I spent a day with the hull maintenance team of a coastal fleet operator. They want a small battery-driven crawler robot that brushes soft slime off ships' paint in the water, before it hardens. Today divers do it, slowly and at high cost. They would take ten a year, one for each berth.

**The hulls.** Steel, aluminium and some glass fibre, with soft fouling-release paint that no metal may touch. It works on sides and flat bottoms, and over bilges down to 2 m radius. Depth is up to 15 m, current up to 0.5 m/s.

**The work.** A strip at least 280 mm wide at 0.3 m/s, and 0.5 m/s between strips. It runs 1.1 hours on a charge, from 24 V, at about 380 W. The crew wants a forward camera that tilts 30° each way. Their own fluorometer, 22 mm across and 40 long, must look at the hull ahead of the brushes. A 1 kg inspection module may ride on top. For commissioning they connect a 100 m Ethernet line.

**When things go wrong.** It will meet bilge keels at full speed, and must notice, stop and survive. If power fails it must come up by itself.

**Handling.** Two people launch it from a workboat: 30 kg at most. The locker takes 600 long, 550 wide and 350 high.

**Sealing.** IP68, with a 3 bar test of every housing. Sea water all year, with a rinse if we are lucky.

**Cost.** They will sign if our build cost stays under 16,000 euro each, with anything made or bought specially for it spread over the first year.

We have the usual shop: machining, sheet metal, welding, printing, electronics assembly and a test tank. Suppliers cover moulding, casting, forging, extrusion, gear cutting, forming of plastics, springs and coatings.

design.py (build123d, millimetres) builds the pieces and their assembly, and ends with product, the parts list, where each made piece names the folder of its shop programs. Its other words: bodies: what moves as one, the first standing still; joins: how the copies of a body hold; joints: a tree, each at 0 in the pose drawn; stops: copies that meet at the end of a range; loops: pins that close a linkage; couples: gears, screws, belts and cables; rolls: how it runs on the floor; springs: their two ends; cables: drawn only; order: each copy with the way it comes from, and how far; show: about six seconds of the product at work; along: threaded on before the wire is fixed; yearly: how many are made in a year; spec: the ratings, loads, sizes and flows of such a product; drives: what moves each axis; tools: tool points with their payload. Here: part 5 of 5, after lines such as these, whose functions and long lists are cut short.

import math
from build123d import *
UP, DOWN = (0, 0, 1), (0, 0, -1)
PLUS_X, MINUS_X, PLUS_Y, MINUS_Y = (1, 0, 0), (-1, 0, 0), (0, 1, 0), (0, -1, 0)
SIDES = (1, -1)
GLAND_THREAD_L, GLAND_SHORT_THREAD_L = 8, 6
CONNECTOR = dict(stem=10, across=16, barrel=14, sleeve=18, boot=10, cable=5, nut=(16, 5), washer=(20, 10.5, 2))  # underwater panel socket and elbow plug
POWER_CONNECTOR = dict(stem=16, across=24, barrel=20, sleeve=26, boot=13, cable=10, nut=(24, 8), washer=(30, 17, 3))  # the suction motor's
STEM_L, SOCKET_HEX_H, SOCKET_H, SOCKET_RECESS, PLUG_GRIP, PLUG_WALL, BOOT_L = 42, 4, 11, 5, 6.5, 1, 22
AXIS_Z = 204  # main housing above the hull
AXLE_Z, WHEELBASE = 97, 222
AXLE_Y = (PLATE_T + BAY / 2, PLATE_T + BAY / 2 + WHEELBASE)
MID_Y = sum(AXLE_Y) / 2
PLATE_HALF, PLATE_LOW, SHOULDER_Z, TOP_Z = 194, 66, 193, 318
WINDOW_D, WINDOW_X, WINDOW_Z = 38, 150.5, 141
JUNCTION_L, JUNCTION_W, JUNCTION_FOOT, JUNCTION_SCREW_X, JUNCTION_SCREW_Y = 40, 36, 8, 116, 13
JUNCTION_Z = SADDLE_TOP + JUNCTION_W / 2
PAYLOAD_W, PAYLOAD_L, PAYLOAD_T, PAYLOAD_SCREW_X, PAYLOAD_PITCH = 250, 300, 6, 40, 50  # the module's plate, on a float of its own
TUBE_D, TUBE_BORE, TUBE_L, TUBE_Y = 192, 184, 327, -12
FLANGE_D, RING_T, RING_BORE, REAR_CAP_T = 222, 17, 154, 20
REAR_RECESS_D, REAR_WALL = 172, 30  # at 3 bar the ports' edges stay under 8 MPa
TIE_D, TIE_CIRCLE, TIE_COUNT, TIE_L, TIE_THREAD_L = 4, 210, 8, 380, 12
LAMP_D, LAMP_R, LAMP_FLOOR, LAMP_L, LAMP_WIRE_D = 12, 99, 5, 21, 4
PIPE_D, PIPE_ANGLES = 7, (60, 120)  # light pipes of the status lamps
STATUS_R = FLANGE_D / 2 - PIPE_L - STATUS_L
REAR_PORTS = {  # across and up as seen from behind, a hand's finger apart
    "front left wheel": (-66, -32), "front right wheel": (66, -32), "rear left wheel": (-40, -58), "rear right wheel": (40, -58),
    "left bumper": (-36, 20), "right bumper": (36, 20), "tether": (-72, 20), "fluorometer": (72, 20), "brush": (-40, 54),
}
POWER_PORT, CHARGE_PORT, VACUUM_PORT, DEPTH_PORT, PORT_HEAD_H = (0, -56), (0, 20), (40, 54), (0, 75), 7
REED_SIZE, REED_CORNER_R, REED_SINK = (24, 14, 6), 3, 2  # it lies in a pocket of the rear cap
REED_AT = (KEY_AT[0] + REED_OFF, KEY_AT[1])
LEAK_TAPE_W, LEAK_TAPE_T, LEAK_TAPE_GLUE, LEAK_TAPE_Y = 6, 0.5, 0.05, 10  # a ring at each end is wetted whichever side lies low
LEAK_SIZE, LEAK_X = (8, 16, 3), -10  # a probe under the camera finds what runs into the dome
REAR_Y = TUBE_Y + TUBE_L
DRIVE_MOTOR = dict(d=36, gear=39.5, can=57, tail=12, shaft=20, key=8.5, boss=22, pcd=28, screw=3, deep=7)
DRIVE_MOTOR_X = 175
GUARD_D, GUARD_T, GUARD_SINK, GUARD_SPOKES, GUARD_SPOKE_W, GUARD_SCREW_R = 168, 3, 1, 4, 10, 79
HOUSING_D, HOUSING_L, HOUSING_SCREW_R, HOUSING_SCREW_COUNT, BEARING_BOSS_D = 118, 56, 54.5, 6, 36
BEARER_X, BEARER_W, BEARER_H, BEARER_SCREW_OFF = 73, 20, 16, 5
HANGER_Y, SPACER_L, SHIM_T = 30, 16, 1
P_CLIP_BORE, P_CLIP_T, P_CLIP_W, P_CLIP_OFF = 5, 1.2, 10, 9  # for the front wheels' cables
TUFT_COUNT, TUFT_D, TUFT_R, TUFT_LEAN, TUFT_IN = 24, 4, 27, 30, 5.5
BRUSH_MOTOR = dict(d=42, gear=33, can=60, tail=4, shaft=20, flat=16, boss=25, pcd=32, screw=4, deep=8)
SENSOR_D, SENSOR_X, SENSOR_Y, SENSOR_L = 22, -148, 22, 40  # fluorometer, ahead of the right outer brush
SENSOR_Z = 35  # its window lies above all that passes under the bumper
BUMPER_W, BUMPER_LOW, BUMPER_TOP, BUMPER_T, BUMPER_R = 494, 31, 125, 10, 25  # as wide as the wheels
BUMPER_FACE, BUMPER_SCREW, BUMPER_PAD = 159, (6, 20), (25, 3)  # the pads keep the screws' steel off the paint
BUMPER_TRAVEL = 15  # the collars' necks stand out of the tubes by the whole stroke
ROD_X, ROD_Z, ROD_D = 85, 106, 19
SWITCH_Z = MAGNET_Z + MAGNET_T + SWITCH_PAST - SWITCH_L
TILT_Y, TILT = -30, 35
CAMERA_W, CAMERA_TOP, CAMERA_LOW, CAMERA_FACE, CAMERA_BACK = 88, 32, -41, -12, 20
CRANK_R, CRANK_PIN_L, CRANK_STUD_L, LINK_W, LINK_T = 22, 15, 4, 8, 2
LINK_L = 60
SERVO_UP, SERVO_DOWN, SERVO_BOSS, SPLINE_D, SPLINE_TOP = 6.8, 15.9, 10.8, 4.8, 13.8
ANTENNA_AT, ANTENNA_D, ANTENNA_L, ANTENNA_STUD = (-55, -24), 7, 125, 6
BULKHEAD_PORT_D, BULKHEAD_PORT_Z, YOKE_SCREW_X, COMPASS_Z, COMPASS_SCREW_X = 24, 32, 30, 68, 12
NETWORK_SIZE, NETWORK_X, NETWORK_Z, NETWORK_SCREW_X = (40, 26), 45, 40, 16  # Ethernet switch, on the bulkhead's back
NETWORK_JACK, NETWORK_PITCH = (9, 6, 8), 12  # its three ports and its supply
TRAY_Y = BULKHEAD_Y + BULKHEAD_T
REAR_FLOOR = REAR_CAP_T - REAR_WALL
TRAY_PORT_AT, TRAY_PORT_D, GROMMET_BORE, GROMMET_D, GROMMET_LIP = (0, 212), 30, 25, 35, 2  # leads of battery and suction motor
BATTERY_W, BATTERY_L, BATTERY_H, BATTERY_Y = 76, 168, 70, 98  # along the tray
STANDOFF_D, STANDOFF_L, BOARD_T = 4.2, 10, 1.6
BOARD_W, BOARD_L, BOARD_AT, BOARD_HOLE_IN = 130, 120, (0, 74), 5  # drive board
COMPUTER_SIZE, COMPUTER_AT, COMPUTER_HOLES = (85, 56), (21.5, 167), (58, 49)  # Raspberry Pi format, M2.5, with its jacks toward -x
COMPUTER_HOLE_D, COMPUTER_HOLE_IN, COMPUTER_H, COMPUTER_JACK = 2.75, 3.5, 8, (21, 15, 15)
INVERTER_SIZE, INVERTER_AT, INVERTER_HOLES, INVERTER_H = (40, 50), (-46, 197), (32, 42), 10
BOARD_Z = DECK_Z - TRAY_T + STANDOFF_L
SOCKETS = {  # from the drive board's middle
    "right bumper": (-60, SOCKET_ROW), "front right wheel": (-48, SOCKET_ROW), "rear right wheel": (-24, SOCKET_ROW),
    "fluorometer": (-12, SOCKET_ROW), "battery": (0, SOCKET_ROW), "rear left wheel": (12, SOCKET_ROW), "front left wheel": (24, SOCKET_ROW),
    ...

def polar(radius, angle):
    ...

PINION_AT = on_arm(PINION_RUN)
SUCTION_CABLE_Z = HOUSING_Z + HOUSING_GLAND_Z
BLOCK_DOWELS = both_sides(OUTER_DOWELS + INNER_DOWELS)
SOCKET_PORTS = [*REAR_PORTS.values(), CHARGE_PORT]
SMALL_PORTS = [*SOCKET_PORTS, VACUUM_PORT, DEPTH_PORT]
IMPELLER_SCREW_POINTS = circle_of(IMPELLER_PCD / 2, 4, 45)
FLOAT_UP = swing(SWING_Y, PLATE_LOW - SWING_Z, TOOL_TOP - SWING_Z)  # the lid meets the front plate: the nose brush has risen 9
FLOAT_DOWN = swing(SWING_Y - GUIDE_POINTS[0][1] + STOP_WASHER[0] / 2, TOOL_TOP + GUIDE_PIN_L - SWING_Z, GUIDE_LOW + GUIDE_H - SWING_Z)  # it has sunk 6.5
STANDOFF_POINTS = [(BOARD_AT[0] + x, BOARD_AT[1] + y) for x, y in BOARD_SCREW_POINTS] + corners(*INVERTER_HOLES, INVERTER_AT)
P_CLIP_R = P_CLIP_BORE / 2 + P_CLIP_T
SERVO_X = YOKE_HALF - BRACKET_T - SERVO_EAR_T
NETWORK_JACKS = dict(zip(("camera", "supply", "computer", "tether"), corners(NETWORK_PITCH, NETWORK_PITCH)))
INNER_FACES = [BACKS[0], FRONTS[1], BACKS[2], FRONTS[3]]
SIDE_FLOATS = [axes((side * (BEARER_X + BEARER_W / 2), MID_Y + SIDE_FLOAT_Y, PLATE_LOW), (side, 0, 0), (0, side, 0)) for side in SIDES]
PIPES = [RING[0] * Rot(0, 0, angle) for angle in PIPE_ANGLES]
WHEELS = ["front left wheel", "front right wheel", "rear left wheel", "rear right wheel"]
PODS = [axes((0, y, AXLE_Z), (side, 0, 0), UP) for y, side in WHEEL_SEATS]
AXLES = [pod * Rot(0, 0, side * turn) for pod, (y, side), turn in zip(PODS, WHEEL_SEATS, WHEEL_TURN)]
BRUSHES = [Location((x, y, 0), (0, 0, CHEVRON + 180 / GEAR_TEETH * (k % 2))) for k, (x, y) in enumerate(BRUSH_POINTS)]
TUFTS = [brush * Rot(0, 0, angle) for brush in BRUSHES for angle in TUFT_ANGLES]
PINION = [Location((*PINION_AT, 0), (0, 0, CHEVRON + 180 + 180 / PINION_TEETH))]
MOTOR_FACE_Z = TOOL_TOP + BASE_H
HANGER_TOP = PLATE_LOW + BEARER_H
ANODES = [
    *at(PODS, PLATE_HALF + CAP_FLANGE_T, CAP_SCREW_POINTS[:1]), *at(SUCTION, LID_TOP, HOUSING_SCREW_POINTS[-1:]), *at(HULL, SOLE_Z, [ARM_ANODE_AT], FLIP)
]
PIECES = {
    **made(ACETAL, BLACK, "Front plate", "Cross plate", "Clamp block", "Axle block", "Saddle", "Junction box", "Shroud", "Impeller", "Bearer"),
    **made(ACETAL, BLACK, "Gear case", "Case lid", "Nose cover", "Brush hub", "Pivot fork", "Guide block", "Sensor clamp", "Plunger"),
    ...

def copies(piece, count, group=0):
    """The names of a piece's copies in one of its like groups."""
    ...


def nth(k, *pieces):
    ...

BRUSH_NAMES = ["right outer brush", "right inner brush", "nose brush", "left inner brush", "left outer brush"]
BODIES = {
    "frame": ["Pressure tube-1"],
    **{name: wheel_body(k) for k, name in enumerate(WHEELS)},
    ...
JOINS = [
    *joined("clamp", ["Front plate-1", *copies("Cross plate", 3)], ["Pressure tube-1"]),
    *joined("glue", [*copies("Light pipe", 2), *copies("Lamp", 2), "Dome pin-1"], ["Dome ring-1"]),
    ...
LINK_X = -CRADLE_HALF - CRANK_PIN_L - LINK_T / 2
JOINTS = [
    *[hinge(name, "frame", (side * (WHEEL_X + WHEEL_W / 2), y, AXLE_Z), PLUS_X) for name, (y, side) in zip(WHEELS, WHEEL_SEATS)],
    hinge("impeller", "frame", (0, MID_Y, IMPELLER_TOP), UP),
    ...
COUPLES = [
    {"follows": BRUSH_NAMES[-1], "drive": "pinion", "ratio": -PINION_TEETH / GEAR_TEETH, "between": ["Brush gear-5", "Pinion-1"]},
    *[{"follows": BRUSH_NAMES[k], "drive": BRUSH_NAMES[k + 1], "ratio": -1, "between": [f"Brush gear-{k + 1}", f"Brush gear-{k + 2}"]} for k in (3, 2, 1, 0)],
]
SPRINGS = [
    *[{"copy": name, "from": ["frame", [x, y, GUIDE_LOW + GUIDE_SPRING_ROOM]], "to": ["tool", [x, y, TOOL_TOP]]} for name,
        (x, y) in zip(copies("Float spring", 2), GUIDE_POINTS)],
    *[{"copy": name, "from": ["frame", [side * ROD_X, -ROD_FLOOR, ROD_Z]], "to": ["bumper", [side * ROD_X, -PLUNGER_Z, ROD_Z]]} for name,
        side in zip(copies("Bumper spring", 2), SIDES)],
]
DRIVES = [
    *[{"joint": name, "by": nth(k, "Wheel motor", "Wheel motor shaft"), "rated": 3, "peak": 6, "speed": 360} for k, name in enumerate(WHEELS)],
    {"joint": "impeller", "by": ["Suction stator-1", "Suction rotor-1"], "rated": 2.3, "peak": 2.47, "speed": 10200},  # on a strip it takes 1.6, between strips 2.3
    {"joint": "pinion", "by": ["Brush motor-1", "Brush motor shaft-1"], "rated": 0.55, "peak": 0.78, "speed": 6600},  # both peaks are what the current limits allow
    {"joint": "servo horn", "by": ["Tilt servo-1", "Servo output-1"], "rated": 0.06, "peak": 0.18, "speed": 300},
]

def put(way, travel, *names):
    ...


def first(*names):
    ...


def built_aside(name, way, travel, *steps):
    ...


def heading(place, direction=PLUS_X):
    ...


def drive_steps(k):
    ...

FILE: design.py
def wheel_steps(k):
    out = heading(PODS[k], UP)
    return [
        put(out, 20, nth(k, "Hub circlip")), put(heading(AXLES[k]), 6, nth(k, "Hub key")), put(out, 20, nth(k, "Wheel hub")),
        put(out, 5, nth(k, "Hub washer")), put(out, 16, nth(k, "Hub screw")),
        put(out, 50, nth(k, "Wheel body", "Tyre")), put(out, 15, nth(k, "Wheel disc")),
        put(out, 20, copies("Wheel sleeve", 4, k)), put(out, 10, copies("Wheel washer", 4, k)), put(out, 30, copies("Wheel screw", 4, k)),
    ]


SUCTION_STEPS = [
    first("Suction housing-1"), put(DOWN, 12, "Impeller seal-1"), put(UP, 35, "Suction stator-1"), put(PLUS_Y, 10, "Suction gland-1"),
    *built_aside(
        "rotor", UP, 85,
        first("Impeller shaft-1"), put(UP, 35, "Rotor hub-1"), put(UP, 32, "Suction rotor-1"),
        put(DOWN, 40, nth(0, "Impeller bearing outer ring", "Impeller bearing inner ring")), put(UP, 12, nth(1, "Impeller bearing outer ring", "Impeller bearing inner ring")),
    ),
    put(UP, 12, "Preload spring-1"), *built_aside("suction lid", UP, 15, first("Suction lid-1"), put(DOWN, 10, "Lid O-ring-1")), put(UP, 16, copies("Lid screw", HOUSING_SCREW_COUNT - 1)),
    put(UP, 5, "Anode-5"), put(UP, 20, "Anode screw-5"), put(DOWN, 30, "Shroud-1"), put(DOWN, 48, copies("Housing screw", HOUSING_SCREW_COUNT)),
    put(DOWN, 28, "Impeller circlip-1"), put(PLUS_X, 6, "Impeller key-1"),
    *built_aside("impeller", DOWN, 28, first("Impeller hub-1"), put(UP, 18, "Impeller-1"), put(UP, 12, copies("Backplate screw", len(IMPELLER_SCREW_POINTS)))),
    put(DOWN, 10, "Impeller washer-1"), put(DOWN, 22, "Impeller screw-1"),
    put(DOWN, 8, "Guard-1"), put(DOWN, 14, copies("Guard screw", GUARD_SPOKES)),
    put(UP, 5, copies("Spacer", 4)), put(UP, 5, copies("Gap shim", 4)),
]
BRUSH_MOTOR_STEPS = [
    first("Brush motor-1", "Brush motor shaft-1"), put(DOWN, 25, "Pinion shaft-1"), put(heading(PINION[0]), 10, "Pinion set screw-1"),
    *built_aside("motor base", DOWN, 45, first("Brush motor base-1"), put(DOWN, 12, "Pinion seal-1"), put(UP, 16, "Base O-ring-1")),
    put(DOWN, 35, copies("Brush motor screw", 4)), put(UP, 120, "Brush motor can-1"),
    *built_aside("can lid", UP, 20, first("Brush can lid-1"), put(DOWN, 16, "Can lid O-ring-1")), put(UP, 10, "Brush gland-1", copies("Vent screw", 2)),
    put(heading(PINION[0]), 6, "Pinion key-1"), put(DOWN, 20, "Pinion-1"),
]


def brush_steps(k):
    tufts = [put(heading(TUFTS[k * TUFT_COUNT + n] * Rot(0, -TUFT_LEAN, 0), DOWN), 10, name) for n, name in enumerate(copies("Tuft", TUFT_COUNT, k))]
    return [
        *built_aside(BRUSH_NAMES[k], DOWN, 20, first(f"Brush hub-{k + 1}"), *tufts), put(DOWN, 22, nth(k, "Brush washer")), put(DOWN, 30, nth(k, "Brush screw")),
    ]


TOOL_STEPS = [
    first("Gear case-1"), put(UP, 22, copies("Lower bush", 6)), put(DOWN, 5, "Sole plate-1"), put(UP, 24, copies("Arm screw", 4)),
    put(UP, 42, copies("Spindle", 5)), *[put(heading(BRUSHES[k], MINUS_X), 22, nth(k, "Brush pin")) for k in range(5)],
    *[put(UP, 20, name) for name in copies("Brush gear", 5)],
    *built_aside(
        "case lid", UP, 10, first("Case lid-1"), put(DOWN, 8, copies("Upper bush", 5)), put(UP, 5, copies("Guide pin", 2)), put(DOWN, 16, copies("Guide pin screw", 2)),
    ),
    put(UP, 20, copies("Case pin", 2)), put(UP, 5, "Nose cover-1"), put(UP, 28, copies("Case screw", 4), copies("Cover screw", 2), "Flush screw-1"),
    put(DOWN, 5, f"Anode-{len(ANODES)}"), put(DOWN, 14, "Sole anode screw-1"),
    *built_aside("brush motor", UP, 28, *BRUSH_MOTOR_STEPS), put(UP, 35, copies("Base screw", 3)),
    *[step for k in range(5) for step in brush_steps(k)], put(UP, 55, copies("Float spring", 2)),
]
SWING_STEPS = [
    step for k, side in enumerate(SIDES)
    for step in (put((side, 0, 0), 52, nth(k, "Swing screw")), put((-side, 0, 0), 12, nth(k, "Swing washer")), put((-side, 0, 0), 12, nth(k, "Swing nut")))
]
CAMERA_STEPS = [
    put(MINUS_Y, 5, "Camera yoke-1"), put(MINUS_Y, 14, copies("Yoke screw", 2)),
    put(PLUS_X, 25, "Tilt servo-1", "Servo output-1"), put(PLUS_X, 24, copies("Servo screw", 2)), put(MINUS_X, 6, "Servo horn-1"), put(MINUS_X, 8, "Horn screw-1"),
    *built_aside(
        "camera", MINUS_Y, 45, first("Camera-1", "Lens-1"), put(DOWN, 5, "Leak probe-1"),
        put(UP, 50, "Camera cradle-1"), put(UP, 12, "Camera screw-1"), put(MINUS_X, 10, "Crank pin-1"),
    ),
    put(MINUS_Y, 25, copies("Pivot washer", 2)), put(PLUS_X, 14, "Pivot screw-1"), put(MINUS_X, 14, "Pivot screw-2"),
    put(MINUS_X, 5, "Tilt link-1"), put(MINUS_X, 8, copies("Link screw", 2)), put(MINUS_Y, 12, "Antenna-1"),
]
TRAY_STEPS = [
    first("Rear cap-1"), *[put(MINUS_Y, 20, name) for name in copies("Spigot O-ring", 2, 1)],
    put(PLUS_Y, 45, copies("Socket", len(SOCKET_PORTS)), "Vacuum plug-1", "Depth sensor-1", "Power socket-1"),
    put(MINUS_Y, 20, copies("Socket washer", len(SMALL_PORTS)), "Power socket washer-1"), put(MINUS_Y, 20, copies("Socket nut", len(SMALL_PORTS)), "Power socket nut-1"),
    put(MINUS_Y, 20, "Reed switch-1", "Rear leak tape-1"),
    *built_aside("tray", MINUS_Y, 20, first("Tray-1"), put(DOWN, 12, copies("Standoff", len(STANDOFF_POINTS)), copies("Computer standoff", 4)), put(UP, 8, "Grommet-1")),
    {"put": copies("Tray screw", 2, 1), "path": [[0, -30, 0], [0, 0, -40]]},
    *built_aside("bulkhead", MINUS_Y, 10, first("Bulkhead-1"), put(PLUS_Y, 5, "Compass-1", "Network switch-1"), put(PLUS_Y, 12, copies("Compass screw", 2), copies("Network screw", 2))),
    put(PLUS_Y, 14, copies("Tray screw", 2)),
    put(DOWN, 30, "Battery seat-1"), put(UP, 14, copies("Seat screw", 2)), *built_aside("battery", DOWN, 30, first("Battery-1"), put(UP, 5, "Battery pad-1")),
    put(DOWN, 75, copies("Battery strap", 2)), put(UP, 12, copies("Strap screw", 4)), put(DOWN, 8, copies("Strap nut", 4)),
    put(UP, 10, "Drive board-1", "Computer-1", "Suction controller-1"), put(UP, 10, copies("Board screw", len(STANDOFF_POINTS)), copies("Computer screw", 4)),
    *CAMERA_STEPS,
]
RING_STEPS = [
    first("Dome ring-1"), *[put(PLUS_Y, 20, name) for name in copies("Spigot O-ring", 2)],
    *[step for k, pipe in enumerate(PIPES) for step in (put(heading(pipe), 36, nth(k, "Light pipe")), put(heading(pipe, MINUS_X), 10, nth(k, "Status lamp")))],
    put(MINUS_Y, 15, copies("Lamp", 2), "Dome pin-1", "Dome O-ring-1"),
]


def dowelled(plate, face):
    return first(plate), put(heading(INNER_FACES[face], UP), 8, copies("Frame dowel", len(BLOCK_DOWELS), face))


FRONT_STEPS = [
    *dowelled("Front plate-1", 0),
    *[step for k in range(2) for step in built_aside(
        f"rod {k + 1}", MINUS_Y, 15, first(f"Bumper tube-{k + 1}"), put(PLUS_Y, 90, nth(k, "Hall switch")), put(UP, 8, nth(k, "Switch set screw"), copies("Grease plug", 2, k)),
    )],
    put(PLUS_Y, 10, copies("Tube washer", 2)), put(PLUS_Y, 10, copies("Tube nut", 2)), put(MINUS_Y, 10, copies("Chin screw", 2)),
]


def side_float_steps(k):
    out = heading(SIDE_FLOATS[k], UP)
    return [put(out, 5, nth(k, "Side float")), *[put(out, 55, copies(piece, 2, 2 + k)) for piece in ("Foam sleeve", "Foam washer", "Foam screw")]]


def bay_blocks(bay):
    return [*copies("Axle block", 2, bay), *copies("Saddle", 2, bay), *copies("Clamp block", 2, bay)]


def bay_screws(face):
    return [*copies("Lug screw", 4, face), *copies("Block screw", 8, face)]


ORDER = [
    *dowelled("Cross plate-1", 1), put(MINUS_Y, 10, bay_blocks(0)), put(PLUS_Y, 20, bay_screws(1)),
    put(PLUS_Y, 5, copies("Guide block", 2)), put(MINUS_Y, 18, copies("Arm guide screw", 4)),
    *built_aside("fluorometer", MINUS_Y, 5, first("Sensor clamp-1"), put(DOWN, 20, "Fluorometer-1"), put(PLUS_X, 10, "Sensor set screw-1")),
    put(PLUS_Y, 18, copies("Sensor clamp screw", 2)),
    *built_aside("junction box", MINUS_Y, 10, first("Junction box-1"), put(MINUS_Y, 15, "Tether gland-1"), put(PLUS_Y, 15, "Junction gland-1"), put(UP, 10, "Junction plug-1")),
    put(UP, 20, copies("Junction screw", 2)),
    put(PLUS_Y, 5, copies("Bearer", 2)), put(MINUS_Y, 20, copies("Bearer screw", 4)), put(UP, 5, copies("Cable clip", 2)), put(UP, 15, copies("Clip screw", 2)),
    *side_float_steps(0), *side_float_steps(1),
    *built_aside(
        "rear bay", PLUS_Y, 30, *dowelled("Cross plate-2", 2), put(MINUS_Y, 5, copies("Pivot fork", 2)), put(PLUS_Y, 20, copies("Fork screw", 4)),
        put(PLUS_Y, 10, bay_blocks(1)), put(MINUS_Y, 20, bay_screws(2)),
    ),
    put(PLUS_Y, 20, copies("Bearer screw", 4, 1)),
    *built_aside("rear plate", PLUS_Y, 10, *dowelled("Cross plate-3", 3)), put(PLUS_Y, 20, bay_screws(3)),
    *built_aside("front plate", MINUS_Y, 40, *FRONT_STEPS), put(MINUS_Y, 20, bay_screws(0)),
    *built_aside("brush tool", DOWN, 200, *TOOL_STEPS), *SWING_STEPS, put(UP, 5, copies("Stop washer", 2)), put(UP, 15, copies("Stop screw", 2)),
    *built_aside("suction unit", DOWN, 115, *SUCTION_STEPS), put(UP, 50, copies("Hanger screw", 4)),
    put(PLUS_Y, 325, "Pressure tube-1"), put(PLUS_X, 75, "Clamp screw-1", "Clamp screw-3"), put(MINUS_X, 75, "Clamp screw-2", "Clamp screw-4"),
    *[step for k in range(4) for step in drive_steps(k)],
    *built_aside("electronics", PLUS_Y, 420, *TRAY_STEPS),
    put(MINUS_Y, 110, "Front leak tape-1"), *built_aside("dome ring", MINUS_Y, 90, *RING_STEPS), put(MINUS_Y, 70, "Dome-1"),
    put(PLUS_Y, 380, copies("Tie rod", TIE_COUNT)),
    put(MINUS_Y, 8, copies("Tie washer", TIE_COUNT)), put(PLUS_Y, 8, copies("Tie washer", TIE_COUNT, 1)),
    put(MINUS_Y, 8, copies("Dome nut", TIE_COUNT)), put(PLUS_Y, 8, copies("Dome nut", TIE_COUNT, 1)),
    put(PLUS_Y, 12, copies("Cable plug", len(REAR_PORTS)), "Power plug-1", "Charge cap-1"), put(MINUS_Y, 115, copies("Bumper spring", 2)),
    *[step for k in range(2) for step in built_aside(
        f"plunger {k + 1}", MINUS_Y, 65, first(f"Bumper collar-{k + 1}"), put(PLUS_Y, 80, nth(k, "Bumper buffer")),
        *built_aside(f"cup {k + 1}", PLUS_Y, 56, first(f"Plunger-{k + 1}"), put(MINUS_Y, 58, nth(k, "Magnet"))),
    )],
    put(UP, 22, copies("Stop pin", 2)), put(MINUS_Y, 5, "Bumper-1"), put(MINUS_Y, 24, copies("Bumper screw", 2)), put(MINUS_Y, 5, copies("Bumper pad", 2)),
    *[step for k in range(4) for step in wheel_steps(k)],
    *built_aside("floats", DOWN, 145, first("Buoyancy block-1"), put(UP, 5, copies("Trim float", 2))),
    put(DOWN, 50, copies("Foam sleeve", 4)), put(DOWN, 12, copies("Foam washer", 4)), put(DOWN, 60, copies("Foam screw", 4)),
    put(UP, 5, "Payload float-1"), put(UP, 20, copies("Payload spacer", 4)), put(UP, 5, "Payload plate-1"), put(UP, 35, copies("Payload screw", 4)),
    *built_aside("key", PLUS_Y, 26, first("Magnetic key-1"), put(MINUS_Y, 16, "Key magnet-1", "Key O-ring-1")),
]


BEND = 3.2  # radius over the cable's diameter
DRY_D, LOW_LANE_Z = 3, 85  # leads inside the rear cap; the lane under the tube
BATTERY_CORE_D, SUPPLY_CORE_D, XT60_PITCH = 5, 3.5, 7.2  # single cores of 6 and 2.5 mm2, and the pins of their plugs
STEM_END_Y = REAR_Y + REAR_CAP_T - STEM_L
ELBOW_Y, POWER_ELBOW_Y = (REAR_Y + REAR_CAP_T + SOCKET_H + PLUG_WALL + kind["boot"] / 2 for kind in (CONNECTOR, POWER_CONNECTOR))
SIDE_LANE_Z, BRUSH_LANE = 145.5, (157, 152)  # through the side windows
BRUSH_LOOP_Z, BRUSH_LOOP_Y = 234, 188
CROSSING_Y, PLUG_LANE_X = ELBOW_Y + 5, 54  # the brush motor's cable crosses the tether's, and rises between two plugs


def cable(d, *route, bend=BEND, moving=None):
    """Straight runs from corner to corner, with round bends. moving: the body, and how many points it carries."""
    route = [Vector(point) for point in route]
    ways = [(b - a).normalized() for a, b in zip(route, route[1:])]
    through = [(route[0], ways[0])]
    for corner, before, after in zip(route[1:], ways, ways[1:]):
        run = bend * d * math.tan(math.radians(before.get_angle(after) / 2))
        through += [(corner - before * run, before), (corner + after * run, after)] if run > 0.01 else [(corner, before)]
    through.append((route[-1], ways[-1]))
    body, count = moving or ("frame", 0)
    return {"d": d, "finish": "black rubber", "through": [[body if k < count else "frame", [round(v, 2) for v in point], [round(v, 3) for v in way]] for k, (point, way) in enumerate(through)]}


def socket(name):
    return BOARD_AT[0] + SOCKETS[name][0], TRAY_Y + BOARD_AT[1] + SOCKETS[name][1], BOARD_Z + BOARD_T


def down_to(end, z):
    return [(*end[:2], z), end]


def network_jack(name, y=TRAY_Y + NETWORK_JACK[2]):
    return NETWORK_X - NETWORK_JACKS[name][0], y, AXIS_Z + NETWORK_Z + NETWORK_JACKS[name][1]


def port(at, y):
    return -at[0], y, AXIS_Z + at[1]


def through_cap(name, d, wet, dry, **more):
    """The wet cable, which lies flat behind the rear cap, inside the tyres' outline, and the dry lead from its socket."""
    return [cable(d, *wet, port(REAR_PORTS[name], ELBOW_Y), **more), cable(DRY_D, port(REAR_PORTS[name], STEM_END_Y), *dry)]


def over_boards(name, z):
    """From an upper socket to its plug on the drive board."""
    end = socket(name)
    return [port(REAR_PORTS[name], STEM_END_Y - 10), (end[0], end[1] + 40, z), *down_to(end, z)]


def on_side(side, route):
    return [(side * x, y, z) for x, y, z in route]


MOTOR_TAIL_X = DRIVE_MOTOR_X - DRIVE_MOTOR["gear"] - DRIVE_MOTOR["can"] - DRIVE_MOTOR["tail"]
COMPUTER_TOP, INVERTER_TOP = BOARD_Z + COMPUTER_H, BOARD_Z + INVERTER_H
COMPUTER_Y, INVERTER_Y, PORT_Y = TRAY_Y + COMPUTER_AT[1], TRAY_Y + INVERTER_AT[1], TRAY_Y + TRAY_PORT_AT[1]
JACK_X = COMPUTER_AT[0] - COMPUTER_SIZE[0] / 2 - 2
PORT_Z, BATTERY_END_Y = AXIS_Z + BULKHEAD_PORT_Z, TRAY_Y + BATTERY_Y + BATTERY_L / 2 - 2
POWER_END = port(POWER_PORT, STEM_END_Y)
REAR_TAPE_Y, FRONT_TAPE_Y = REAR_Y + REAR_FLOOR - LEAK_TAPE_W / 2, LEAK_TAPE_Y + LEAK_TAPE_W / 2
LEAK_Z, CAMERA_LEAD_Y = AXIS_Z + CAMERA_LOW - LEAK_SIZE[2] / 2, TILT_Y + CAMERA_BACK + 3


def front_wheel_cable(side, name):
    x, z = abs(REAR_PORTS[name][0]), AXIS_Z + REAR_PORTS[name][1]
    clip = [(BEARER_X - P_CLIP_OFF, y, HANGER_TOP + P_CLIP_R) for y in (122, 183)]
    wet = [(MOTOR_TAIL_X, AXLE_Y[0], AXLE_Z), (7, AXLE_Y[0], AXLE_Z), (12, 72, 92), *clip, (33, 216, LOW_LANE_Z), (33, 312, LOW_LANE_Z), (x, ELBOW_Y, LOW_LANE_Z)]
    dry = [(x, 282, z), (80, 268, z + 8), (80, 240, 232)]
    return through_cap(name, 5, on_side(side, wet), [*on_side(side, dry), (socket(name)[0], 205, 250), *down_to(socket(name), 250)])


def rear_wheel_cable(side, name):
    x, z = abs(REAR_PORTS[name][0]), AXIS_Z + REAR_PORTS[name][1]
    wet = [(MOTOR_TAIL_X, AXLE_Y[1], AXLE_Z), (7, AXLE_Y[1], AXLE_Z), (9, 308, 88), (x, ELBOW_Y, 88)]
    dry = [(x, 275, z), (76, 240, 178), (76, 215, 234)]
    return through_cap(name, 5, on_side(side, wet), [*on_side(side, dry), (socket(name)[0], 202, 242), *down_to(socket(name), 242)])


def bumper_cable(side, name):
    wet = [
        (ROD_X, -SWITCH_Z, ROD_Z), (ROD_X, 18, ROD_Z), (39.5, 14, LOW_LANE_Z), (39.5, 70, LOW_LANE_Z), (62, 110, 96), (62, 190, 96), (24, 218, 96), (22, 245, 84),
        (22, 308, 84), (22, ELBOW_Y, 72), (22, ELBOW_Y, 164), (abs(REAR_PORTS[name][0]), ELBOW_Y, 190),
    ]
    return through_cap(name, 3, on_side(side, wet), over_boards(name, 228))


def lamp_cable(side, name):
    route = [(LAMP_R - LAMP_D / 2, TUBE_Y - RING_T / 2, AXIS_Z), (70, TUBE_Y - RING_T / 2, AXIS_Z), (70, 0, AXIS_Z - 12), (70, 45, AXIS_Z + 26), (7, 45, PORT_Z), (7, TRAY_Y + 8, PORT_Z)]
    return cable(2, *on_side(side, route), *down_to(socket(name), PORT_Z))


def status_cable(side, name):
    """It shares the plug of the lamp on its side."""
    start, turn = ((x, TUBE_Y - RING_T / 2, AXIS_Z + z) for x, z in (polar(r, PIPE_ANGLES[0]) for r in (STATUS_R, STATUS_R - 6)))
    route = [start, turn, (turn[0], 25, turn[2]), (6.5, 48, PORT_Z + 6), (6.5, TRAY_Y + 10, PORT_Z + 6)]
    return cable(1.5, *on_side(side, route), *down_to(socket(name), PORT_Z + 6))


def suction_lead(d, k):
    """From the power socket up through the grommet to the controller."""
    x, y = (-9 + 3.8 * k, PORT_Y - 3), INVERTER_Y + 18 - 5 * k
    return cable(d, (1.2 * d * (k - 1.5), *POWER_END[1:]), (*x, POWER_END[2]), (*x, 234 + 4 * k), *down_to((INVERTER_AT[0] + 4, y, INVERTER_TOP), 234 + 4 * k))


def battery_lead(side):
    """Plus or minus, from the pack up through the grommet to its pin on the drive board."""
    (x, y, z), lane_x, lane_y, top = socket("battery"), 3 * side, PORT_Y - 9, 255 - 3 * side
    route = [(lane_x, BATTERY_END_Y, 170), (lane_x, lane_y, 170), (lane_x, lane_y, top)]
    return cable(BATTERY_CORE_D, *route, *down_to((x, y + side * XT60_PITCH / 2, z), top))


def supply_lead(side):
    """Plus or minus, from the drive board to the suction controller."""
    (x, y, z), end, top = socket("suction supply"), (INVERTER_AT[0] + 2 + 2 * side, INVERTER_Y - 19, INVERTER_TOP), 276
    return cable(SUPPLY_CORE_D, *down_to((x + side * XT60_PITCH / 2, y, z), top)[::-1], *down_to(end, top))


CABLES = [
    *[lead for side, name in zip(SIDES, WHEELS[:2]) for lead in front_wheel_cable(side, name)],
    *[lead for side, name in zip(SIDES, WHEELS[2:]) for lead in rear_wheel_cable(side, name)],
    *[lead for side, name in zip(SIDES, ("left bumper", "right bumper")) for lead in bumper_cable(side, name)],
    # Lamps: their holes in the ring are potted, and an in-line plug before the bulkhead lets the tray go
    *[lead(side, name) for side, name in zip(SIDES, ("left lamp", "right lamp")) for lead in (lamp_cable, status_cable)],
    # Suction motor: three cores of 2.5 mm2 and five for the Hall sensors
    cable(POWER_CONNECTOR["cable"], (0, MID_Y + 45, SUCTION_CABLE_Z), (0, POWER_ELBOW_Y, SUCTION_CABLE_Z), port(POWER_PORT, POWER_ELBOW_Y)),
    *[suction_lead(d, k) for k, d in enumerate((3.5, 3.5, 3.5, 2.5))],
    # Fluorometer
    *through_cap("fluorometer", 3, [(SENSOR_X, SENSOR_Y - 6, SENSOR_Z + SENSOR_L), (SENSOR_X, SENSOR_Y - 6, SIDE_LANE_Z), (-WINDOW_X, ELBOW_Y, SIDE_LANE_Z)],
                 over_boards("fluorometer", 260)),
    # Brush motor, with a slack loop for the tool's float
    *through_cap("brush", 5, [
        (*PINION_AT, MOTOR_FACE_Z + BRUSH_MOTOR["gear"] + BRUSH_MOTOR["can"] + BRUSH_MOTOR["tail"]), (*PINION_AT, BRUSH_LOOP_Z - 10), (BRUSH_LANE[0], 153, BRUSH_LOOP_Z),
        (BRUSH_LANE[0], BRUSH_LOOP_Y, BRUSH_LOOP_Z - 22), *[(BRUSH_LANE[0], y, BRUSH_LANE[1]) for y in (BRUSH_LOOP_Y, CROSSING_Y)],
        (PLUG_LANE_X, CROSSING_Y, AXIS_Z - 4), (PLUG_LANE_X, ELBOW_Y, AXIS_Z + 30),
    ], over_boards("brush", 256), bend=4.2, moving=("tool", 3)),
    # Junction box
    *through_cap("tether", 4, [
        (WINDOW_X, AXLE_Y[0] + JUNCTION_L / 2 - GLAND_THREAD_L, JUNCTION_Z), (WINDOW_X, 88, JUNCTION_Z), (122, 100, JUNCTION_Z), (122, 165, SIDE_LANE_Z), (WINDOW_X, 205, SIDE_LANE_Z), (WINDOW_X, ELBOW_Y, SIDE_LANE_Z),
    ], [port(REAR_PORTS["tether"], 130), network_jack("tether", 100), network_jack("tether")]),
    # Battery and its charge lead, key and depth sensor
    *[battery_lead(side) for side in SIDES],
    cable(3, port(CHARGE_PORT, STEM_END_Y), (6, PORT_Y + 1, AXIS_Z + CHARGE_PORT[1]), (8, PORT_Y + 2, 180), (22, PORT_Y, 140), (22, BATTERY_END_Y, 140)),
    cable(2, port(REED_AT, REAR_Y + REAR_FLOOR + REED_SINK - REED_SIZE[2]), port(REED_AT, PORT_Y + 5), (socket("key")[0], 240, 264), *down_to(socket("key"), 264)),
    cable(2, port(DEPTH_PORT, STEM_END_Y), port(DEPTH_PORT, PORT_Y), *down_to((46, COMPUTER_Y + 20, COMPUTER_TOP), 268)),
    # Leak tapes and probe
    cable(2, (0, REAR_TAPE_Y, AXIS_Z - REAR_RECESS_D / 2 + LEAK_TAPE_T), (0, REAR_TAPE_Y, 125), (0, PORT_Y + 5, 125), (10, PORT_Y + 6, 145), (9, PORT_Y + 5, 261),
          *down_to(socket("rear leak"), 261)),
    cable(1.5, (0, FRONT_TAPE_Y, AXIS_Z - TUBE_BORE / 2 + LEAK_TAPE_T), (0, FRONT_TAPE_Y, 140), (5, 48, PORT_Z - 7), (5, TRAY_Y + 8, PORT_Z - 7),
          *down_to(socket("front leak"), PORT_Z - 7)),
    cable(1.5, (LEAK_X, TILT_Y + CAMERA_FACE + LEAK_SIZE[1], LEAK_Z), (LEAK_X, CAMERA_LEAD_Y, LEAK_Z), (LEAK_X, CAMERA_LEAD_Y, AXIS_Z), (LEAK_X, 5, AXIS_Z), (LEAK_X, 22, AXIS_Z - 14),
          (-2, 30, PORT_Z + 3), (-2, TRAY_Y + 6, PORT_Z + 3), *down_to(socket("dome leak"), PORT_Z + 3), moving=("camera", 6)),
    # Between the boards: the suction controller's supply and serial link, and the computer's
    *[supply_lead(side) for side in SIDES],
    cable(2, *down_to((12, COMPUTER_Y + 12, COMPUTER_TOP), 228)[::-1], *down_to((INVERTER_AT[0] + 10, INVERTER_Y - 10, INVERTER_TOP), 228)),
    cable(4, *down_to(socket("computer"), 232)[::-1], *down_to((48, COMPUTER_Y - 22, COMPUTER_TOP), 232)),
    # Network switch: its supply, and its lead to the computer's network jack
    cable(2, network_jack("supply"), *down_to(socket("network"), network_jack("supply")[2])),
    cable(3, network_jack("computer"), network_jack("computer", 125), (JACK_X - 10, 165, PORT_Z), *down_to((JACK_X - 22, COMPUTER_Y - 18, COMPUTER_TOP), PORT_Z),
          (JACK_X, COMPUTER_Y - 18, COMPUTER_TOP)),
    # Camera's supply and network lead, servo, compass and antenna
    cable(3, (0, TILT_Y + CAMERA_BACK, AXIS_Z), (0, 5, AXIS_Z), (0, 22, AXIS_Z - 14), (0, 42, PORT_Z - 4), *down_to(socket("camera"), PORT_Z - 4), moving=("camera", 2)),
    cable(3, (10, TILT_Y + CAMERA_BACK, AXIS_Z), (10, 5, AXIS_Z), (10, 22, AXIS_Z - 14), (2, 38, PORT_Z + 6), (2, 96, PORT_Z + 6), network_jack("camera", 96),
          network_jack("camera"), moving=("camera", 2)),
    cable(2, (SERVO_DOWN - SERVO_X, TILT_Y + LINK_L, AXIS_Z), (-20, TILT_Y + LINK_L, AXIS_Z), (-5, 48, PORT_Z - 7), (-5, TRAY_Y + 8, PORT_Z - 7),
          *down_to(socket("servo"), PORT_Z - 7)),
    cable(2, (0, TRAY_Y + 6, AXIS_Z + COMPASS_Z), (0, 100, AXIS_Z + COMPASS_Z), (30, 170, AXIS_Z + 58), *down_to((30, COMPUTER_Y - 15, COMPUTER_TOP), AXIS_Z + 58)),
    cable(2, (ANTENNA_AT[0], TRAY_Y, AXIS_Z + ANTENNA_AT[1]), (ANTENNA_AT[0], 80, AXIS_Z + ANTENNA_AT[1]), (-78, 90, 176), (-78, 100, 225),
          (-50, 150, 268), *down_to((18, COMPUTER_Y - 12, COMPUTER_TOP), 268)),
]

product = {
    "name": "Hull grooming robot",
    "yearly": 10,
    "pieces": PIECES,
    "bodies": BODIES,
    "joins": JOINS,
    "joints": JOINTS,
    "loops": [{"between": ["tilt link", "camera"], "at": [LINK_X, TILT_Y, AXIS_Z + CRANK_R], "axis": PLUS_X}],
    "couples": COUPLES,
    "stops": [
        {"joint": "tool float", "at": -FLOAT_DOWN, "between": ["Stop washer-1", "Guide block-1"]},
        {"joint": "tool float", "at": FLOAT_UP, "between": ["Case lid-1", "Front plate-1"]},
        {"joint": "bumper", "at": 0, "between": ["Bumper collar-1", "Stop pin-1"]},
        {"joint": "bumper", "at": BUMPER_TRAVEL, "between": ["Bumper buffer-1", "Bumper tube-1"]},
    ],
    "springs": SPRINGS,
    "rolls": {"along": MINUS_Y, "wheels": [[name, tyre] for name, tyre in zip(WHEELS, copies("Tyre", 4))]},
    "drives": DRIVES,
    "tools": [{"on": "Payload plate-1", "at": [0, MID_Y, TOP_Z + SPACER_L + PAYLOAD_T], "payload_kg": 1}],

    # Rails, all on the drive board; the pack's own fuse is 50 A, and all peaks together are 39 A:
    #   25.2 V for the logic, 3 A fuse: the key's reed switch turns on the transistor that feeds converters and relay coil.
    #   25.2 V for the motors, through a 40 A relay, which drops when the magnetic key is pulled or the controller's watchdog runs out.
    #     Behind it the suction motor has a 25 A fuse of its own; wheels and brush share one of 20 A, and draw 16.6 A at most.
    #   12 V, 2 A: camera, lamps, network switch and the brush motor's gate driver, 0.6 A.  5 V, 3 A: computer, controller module, servo and sensors.
    # Wheel motors, 1.4 A rated, held to 2.9 A: a DRV8871 each; motor and encoder share one cable to the wheel's plug.
    # Brush motor, 3.5 A rated, held to 5 A: a low-side MOSFET on a gate driver, plug "brush". At the limit a comparator turns it right off for 20 to 30 microseconds,
    #   so it loses under 0.5 W; the controller reads the current, and stops a snagged brush.
    # Suction motor, 11 A on a strip, 18.2 A between strips, 18.6 A rated, held to 20 A: bought controller on plug "suction supply"; phases on 25 A contacts, with the Hall leads in one cable.
    #   The computer sets its speed over the serial link, 1,400 rpm on a strip and 1,660 between strips, and reads speed and current back, so it knows when the vortex draws air.
    # Tilt servo, 0.8 A at stall: plug "servo", with its pulses from the computer. Bumper switches, each on an input of its own, fluorometer and key: plugs of the same names.
    # Leak tapes and probe: plugs "rear leak", "front leak" and "dome leak", side by side on one input; they are JST PH, so that no 12 V lead fits them.
    # The pack is charged through its own socket and protection board, with the housing shut.
    # Camera, computer and the junction box's tether port meet at the network switch, plug "network"; 100BASE-TX drives 100 m of tether.
    # Compass, depth sensor and antenna go to the computer. There are no brakes and no fan.
    "cables": CABLES,
    "order": ORDER,
    "show": [
        {"move": {"impeller": -720, "servo horn": TILT}, "seconds": 1},
        {"move": {"impeller": -2880, "pinion": 2200, "roll": 400, "servo horn": -15}, "seconds": 2.2, "steady": True},
        {"move": {"impeller": -3240, "bumper": BUMPER_TRAVEL, "roll": 410, "tool float": FLOAT_UP}, "seconds": 0.4},
        {"move": {"impeller": -3600, "bumper": 0, "roll": 390, "tool float": 0}, "seconds": 0.4},
        {"move": {"impeller": -5760, "pinion": 4400, "roll": 0, "servo horn": 0}, "seconds": 2, "steady": True},
    ],
    "spec": {"grams": 22700, "size": [494, None, TOP_Z + SPACER_L + PAYLOAD_T], "volts": 24, "watts": 380, "run_hours": 1.1, "ip": 68,
             "loads": [{"on": "Shroud-1", "newtons": 339, "way": DOWN},
                       {"on": "Bumper-1", "newtons": 500, "way": PLUS_Y, "at": [0, -BUMPER_FACE, BUMPER_LOW]}]},  # a blow at full speed
}
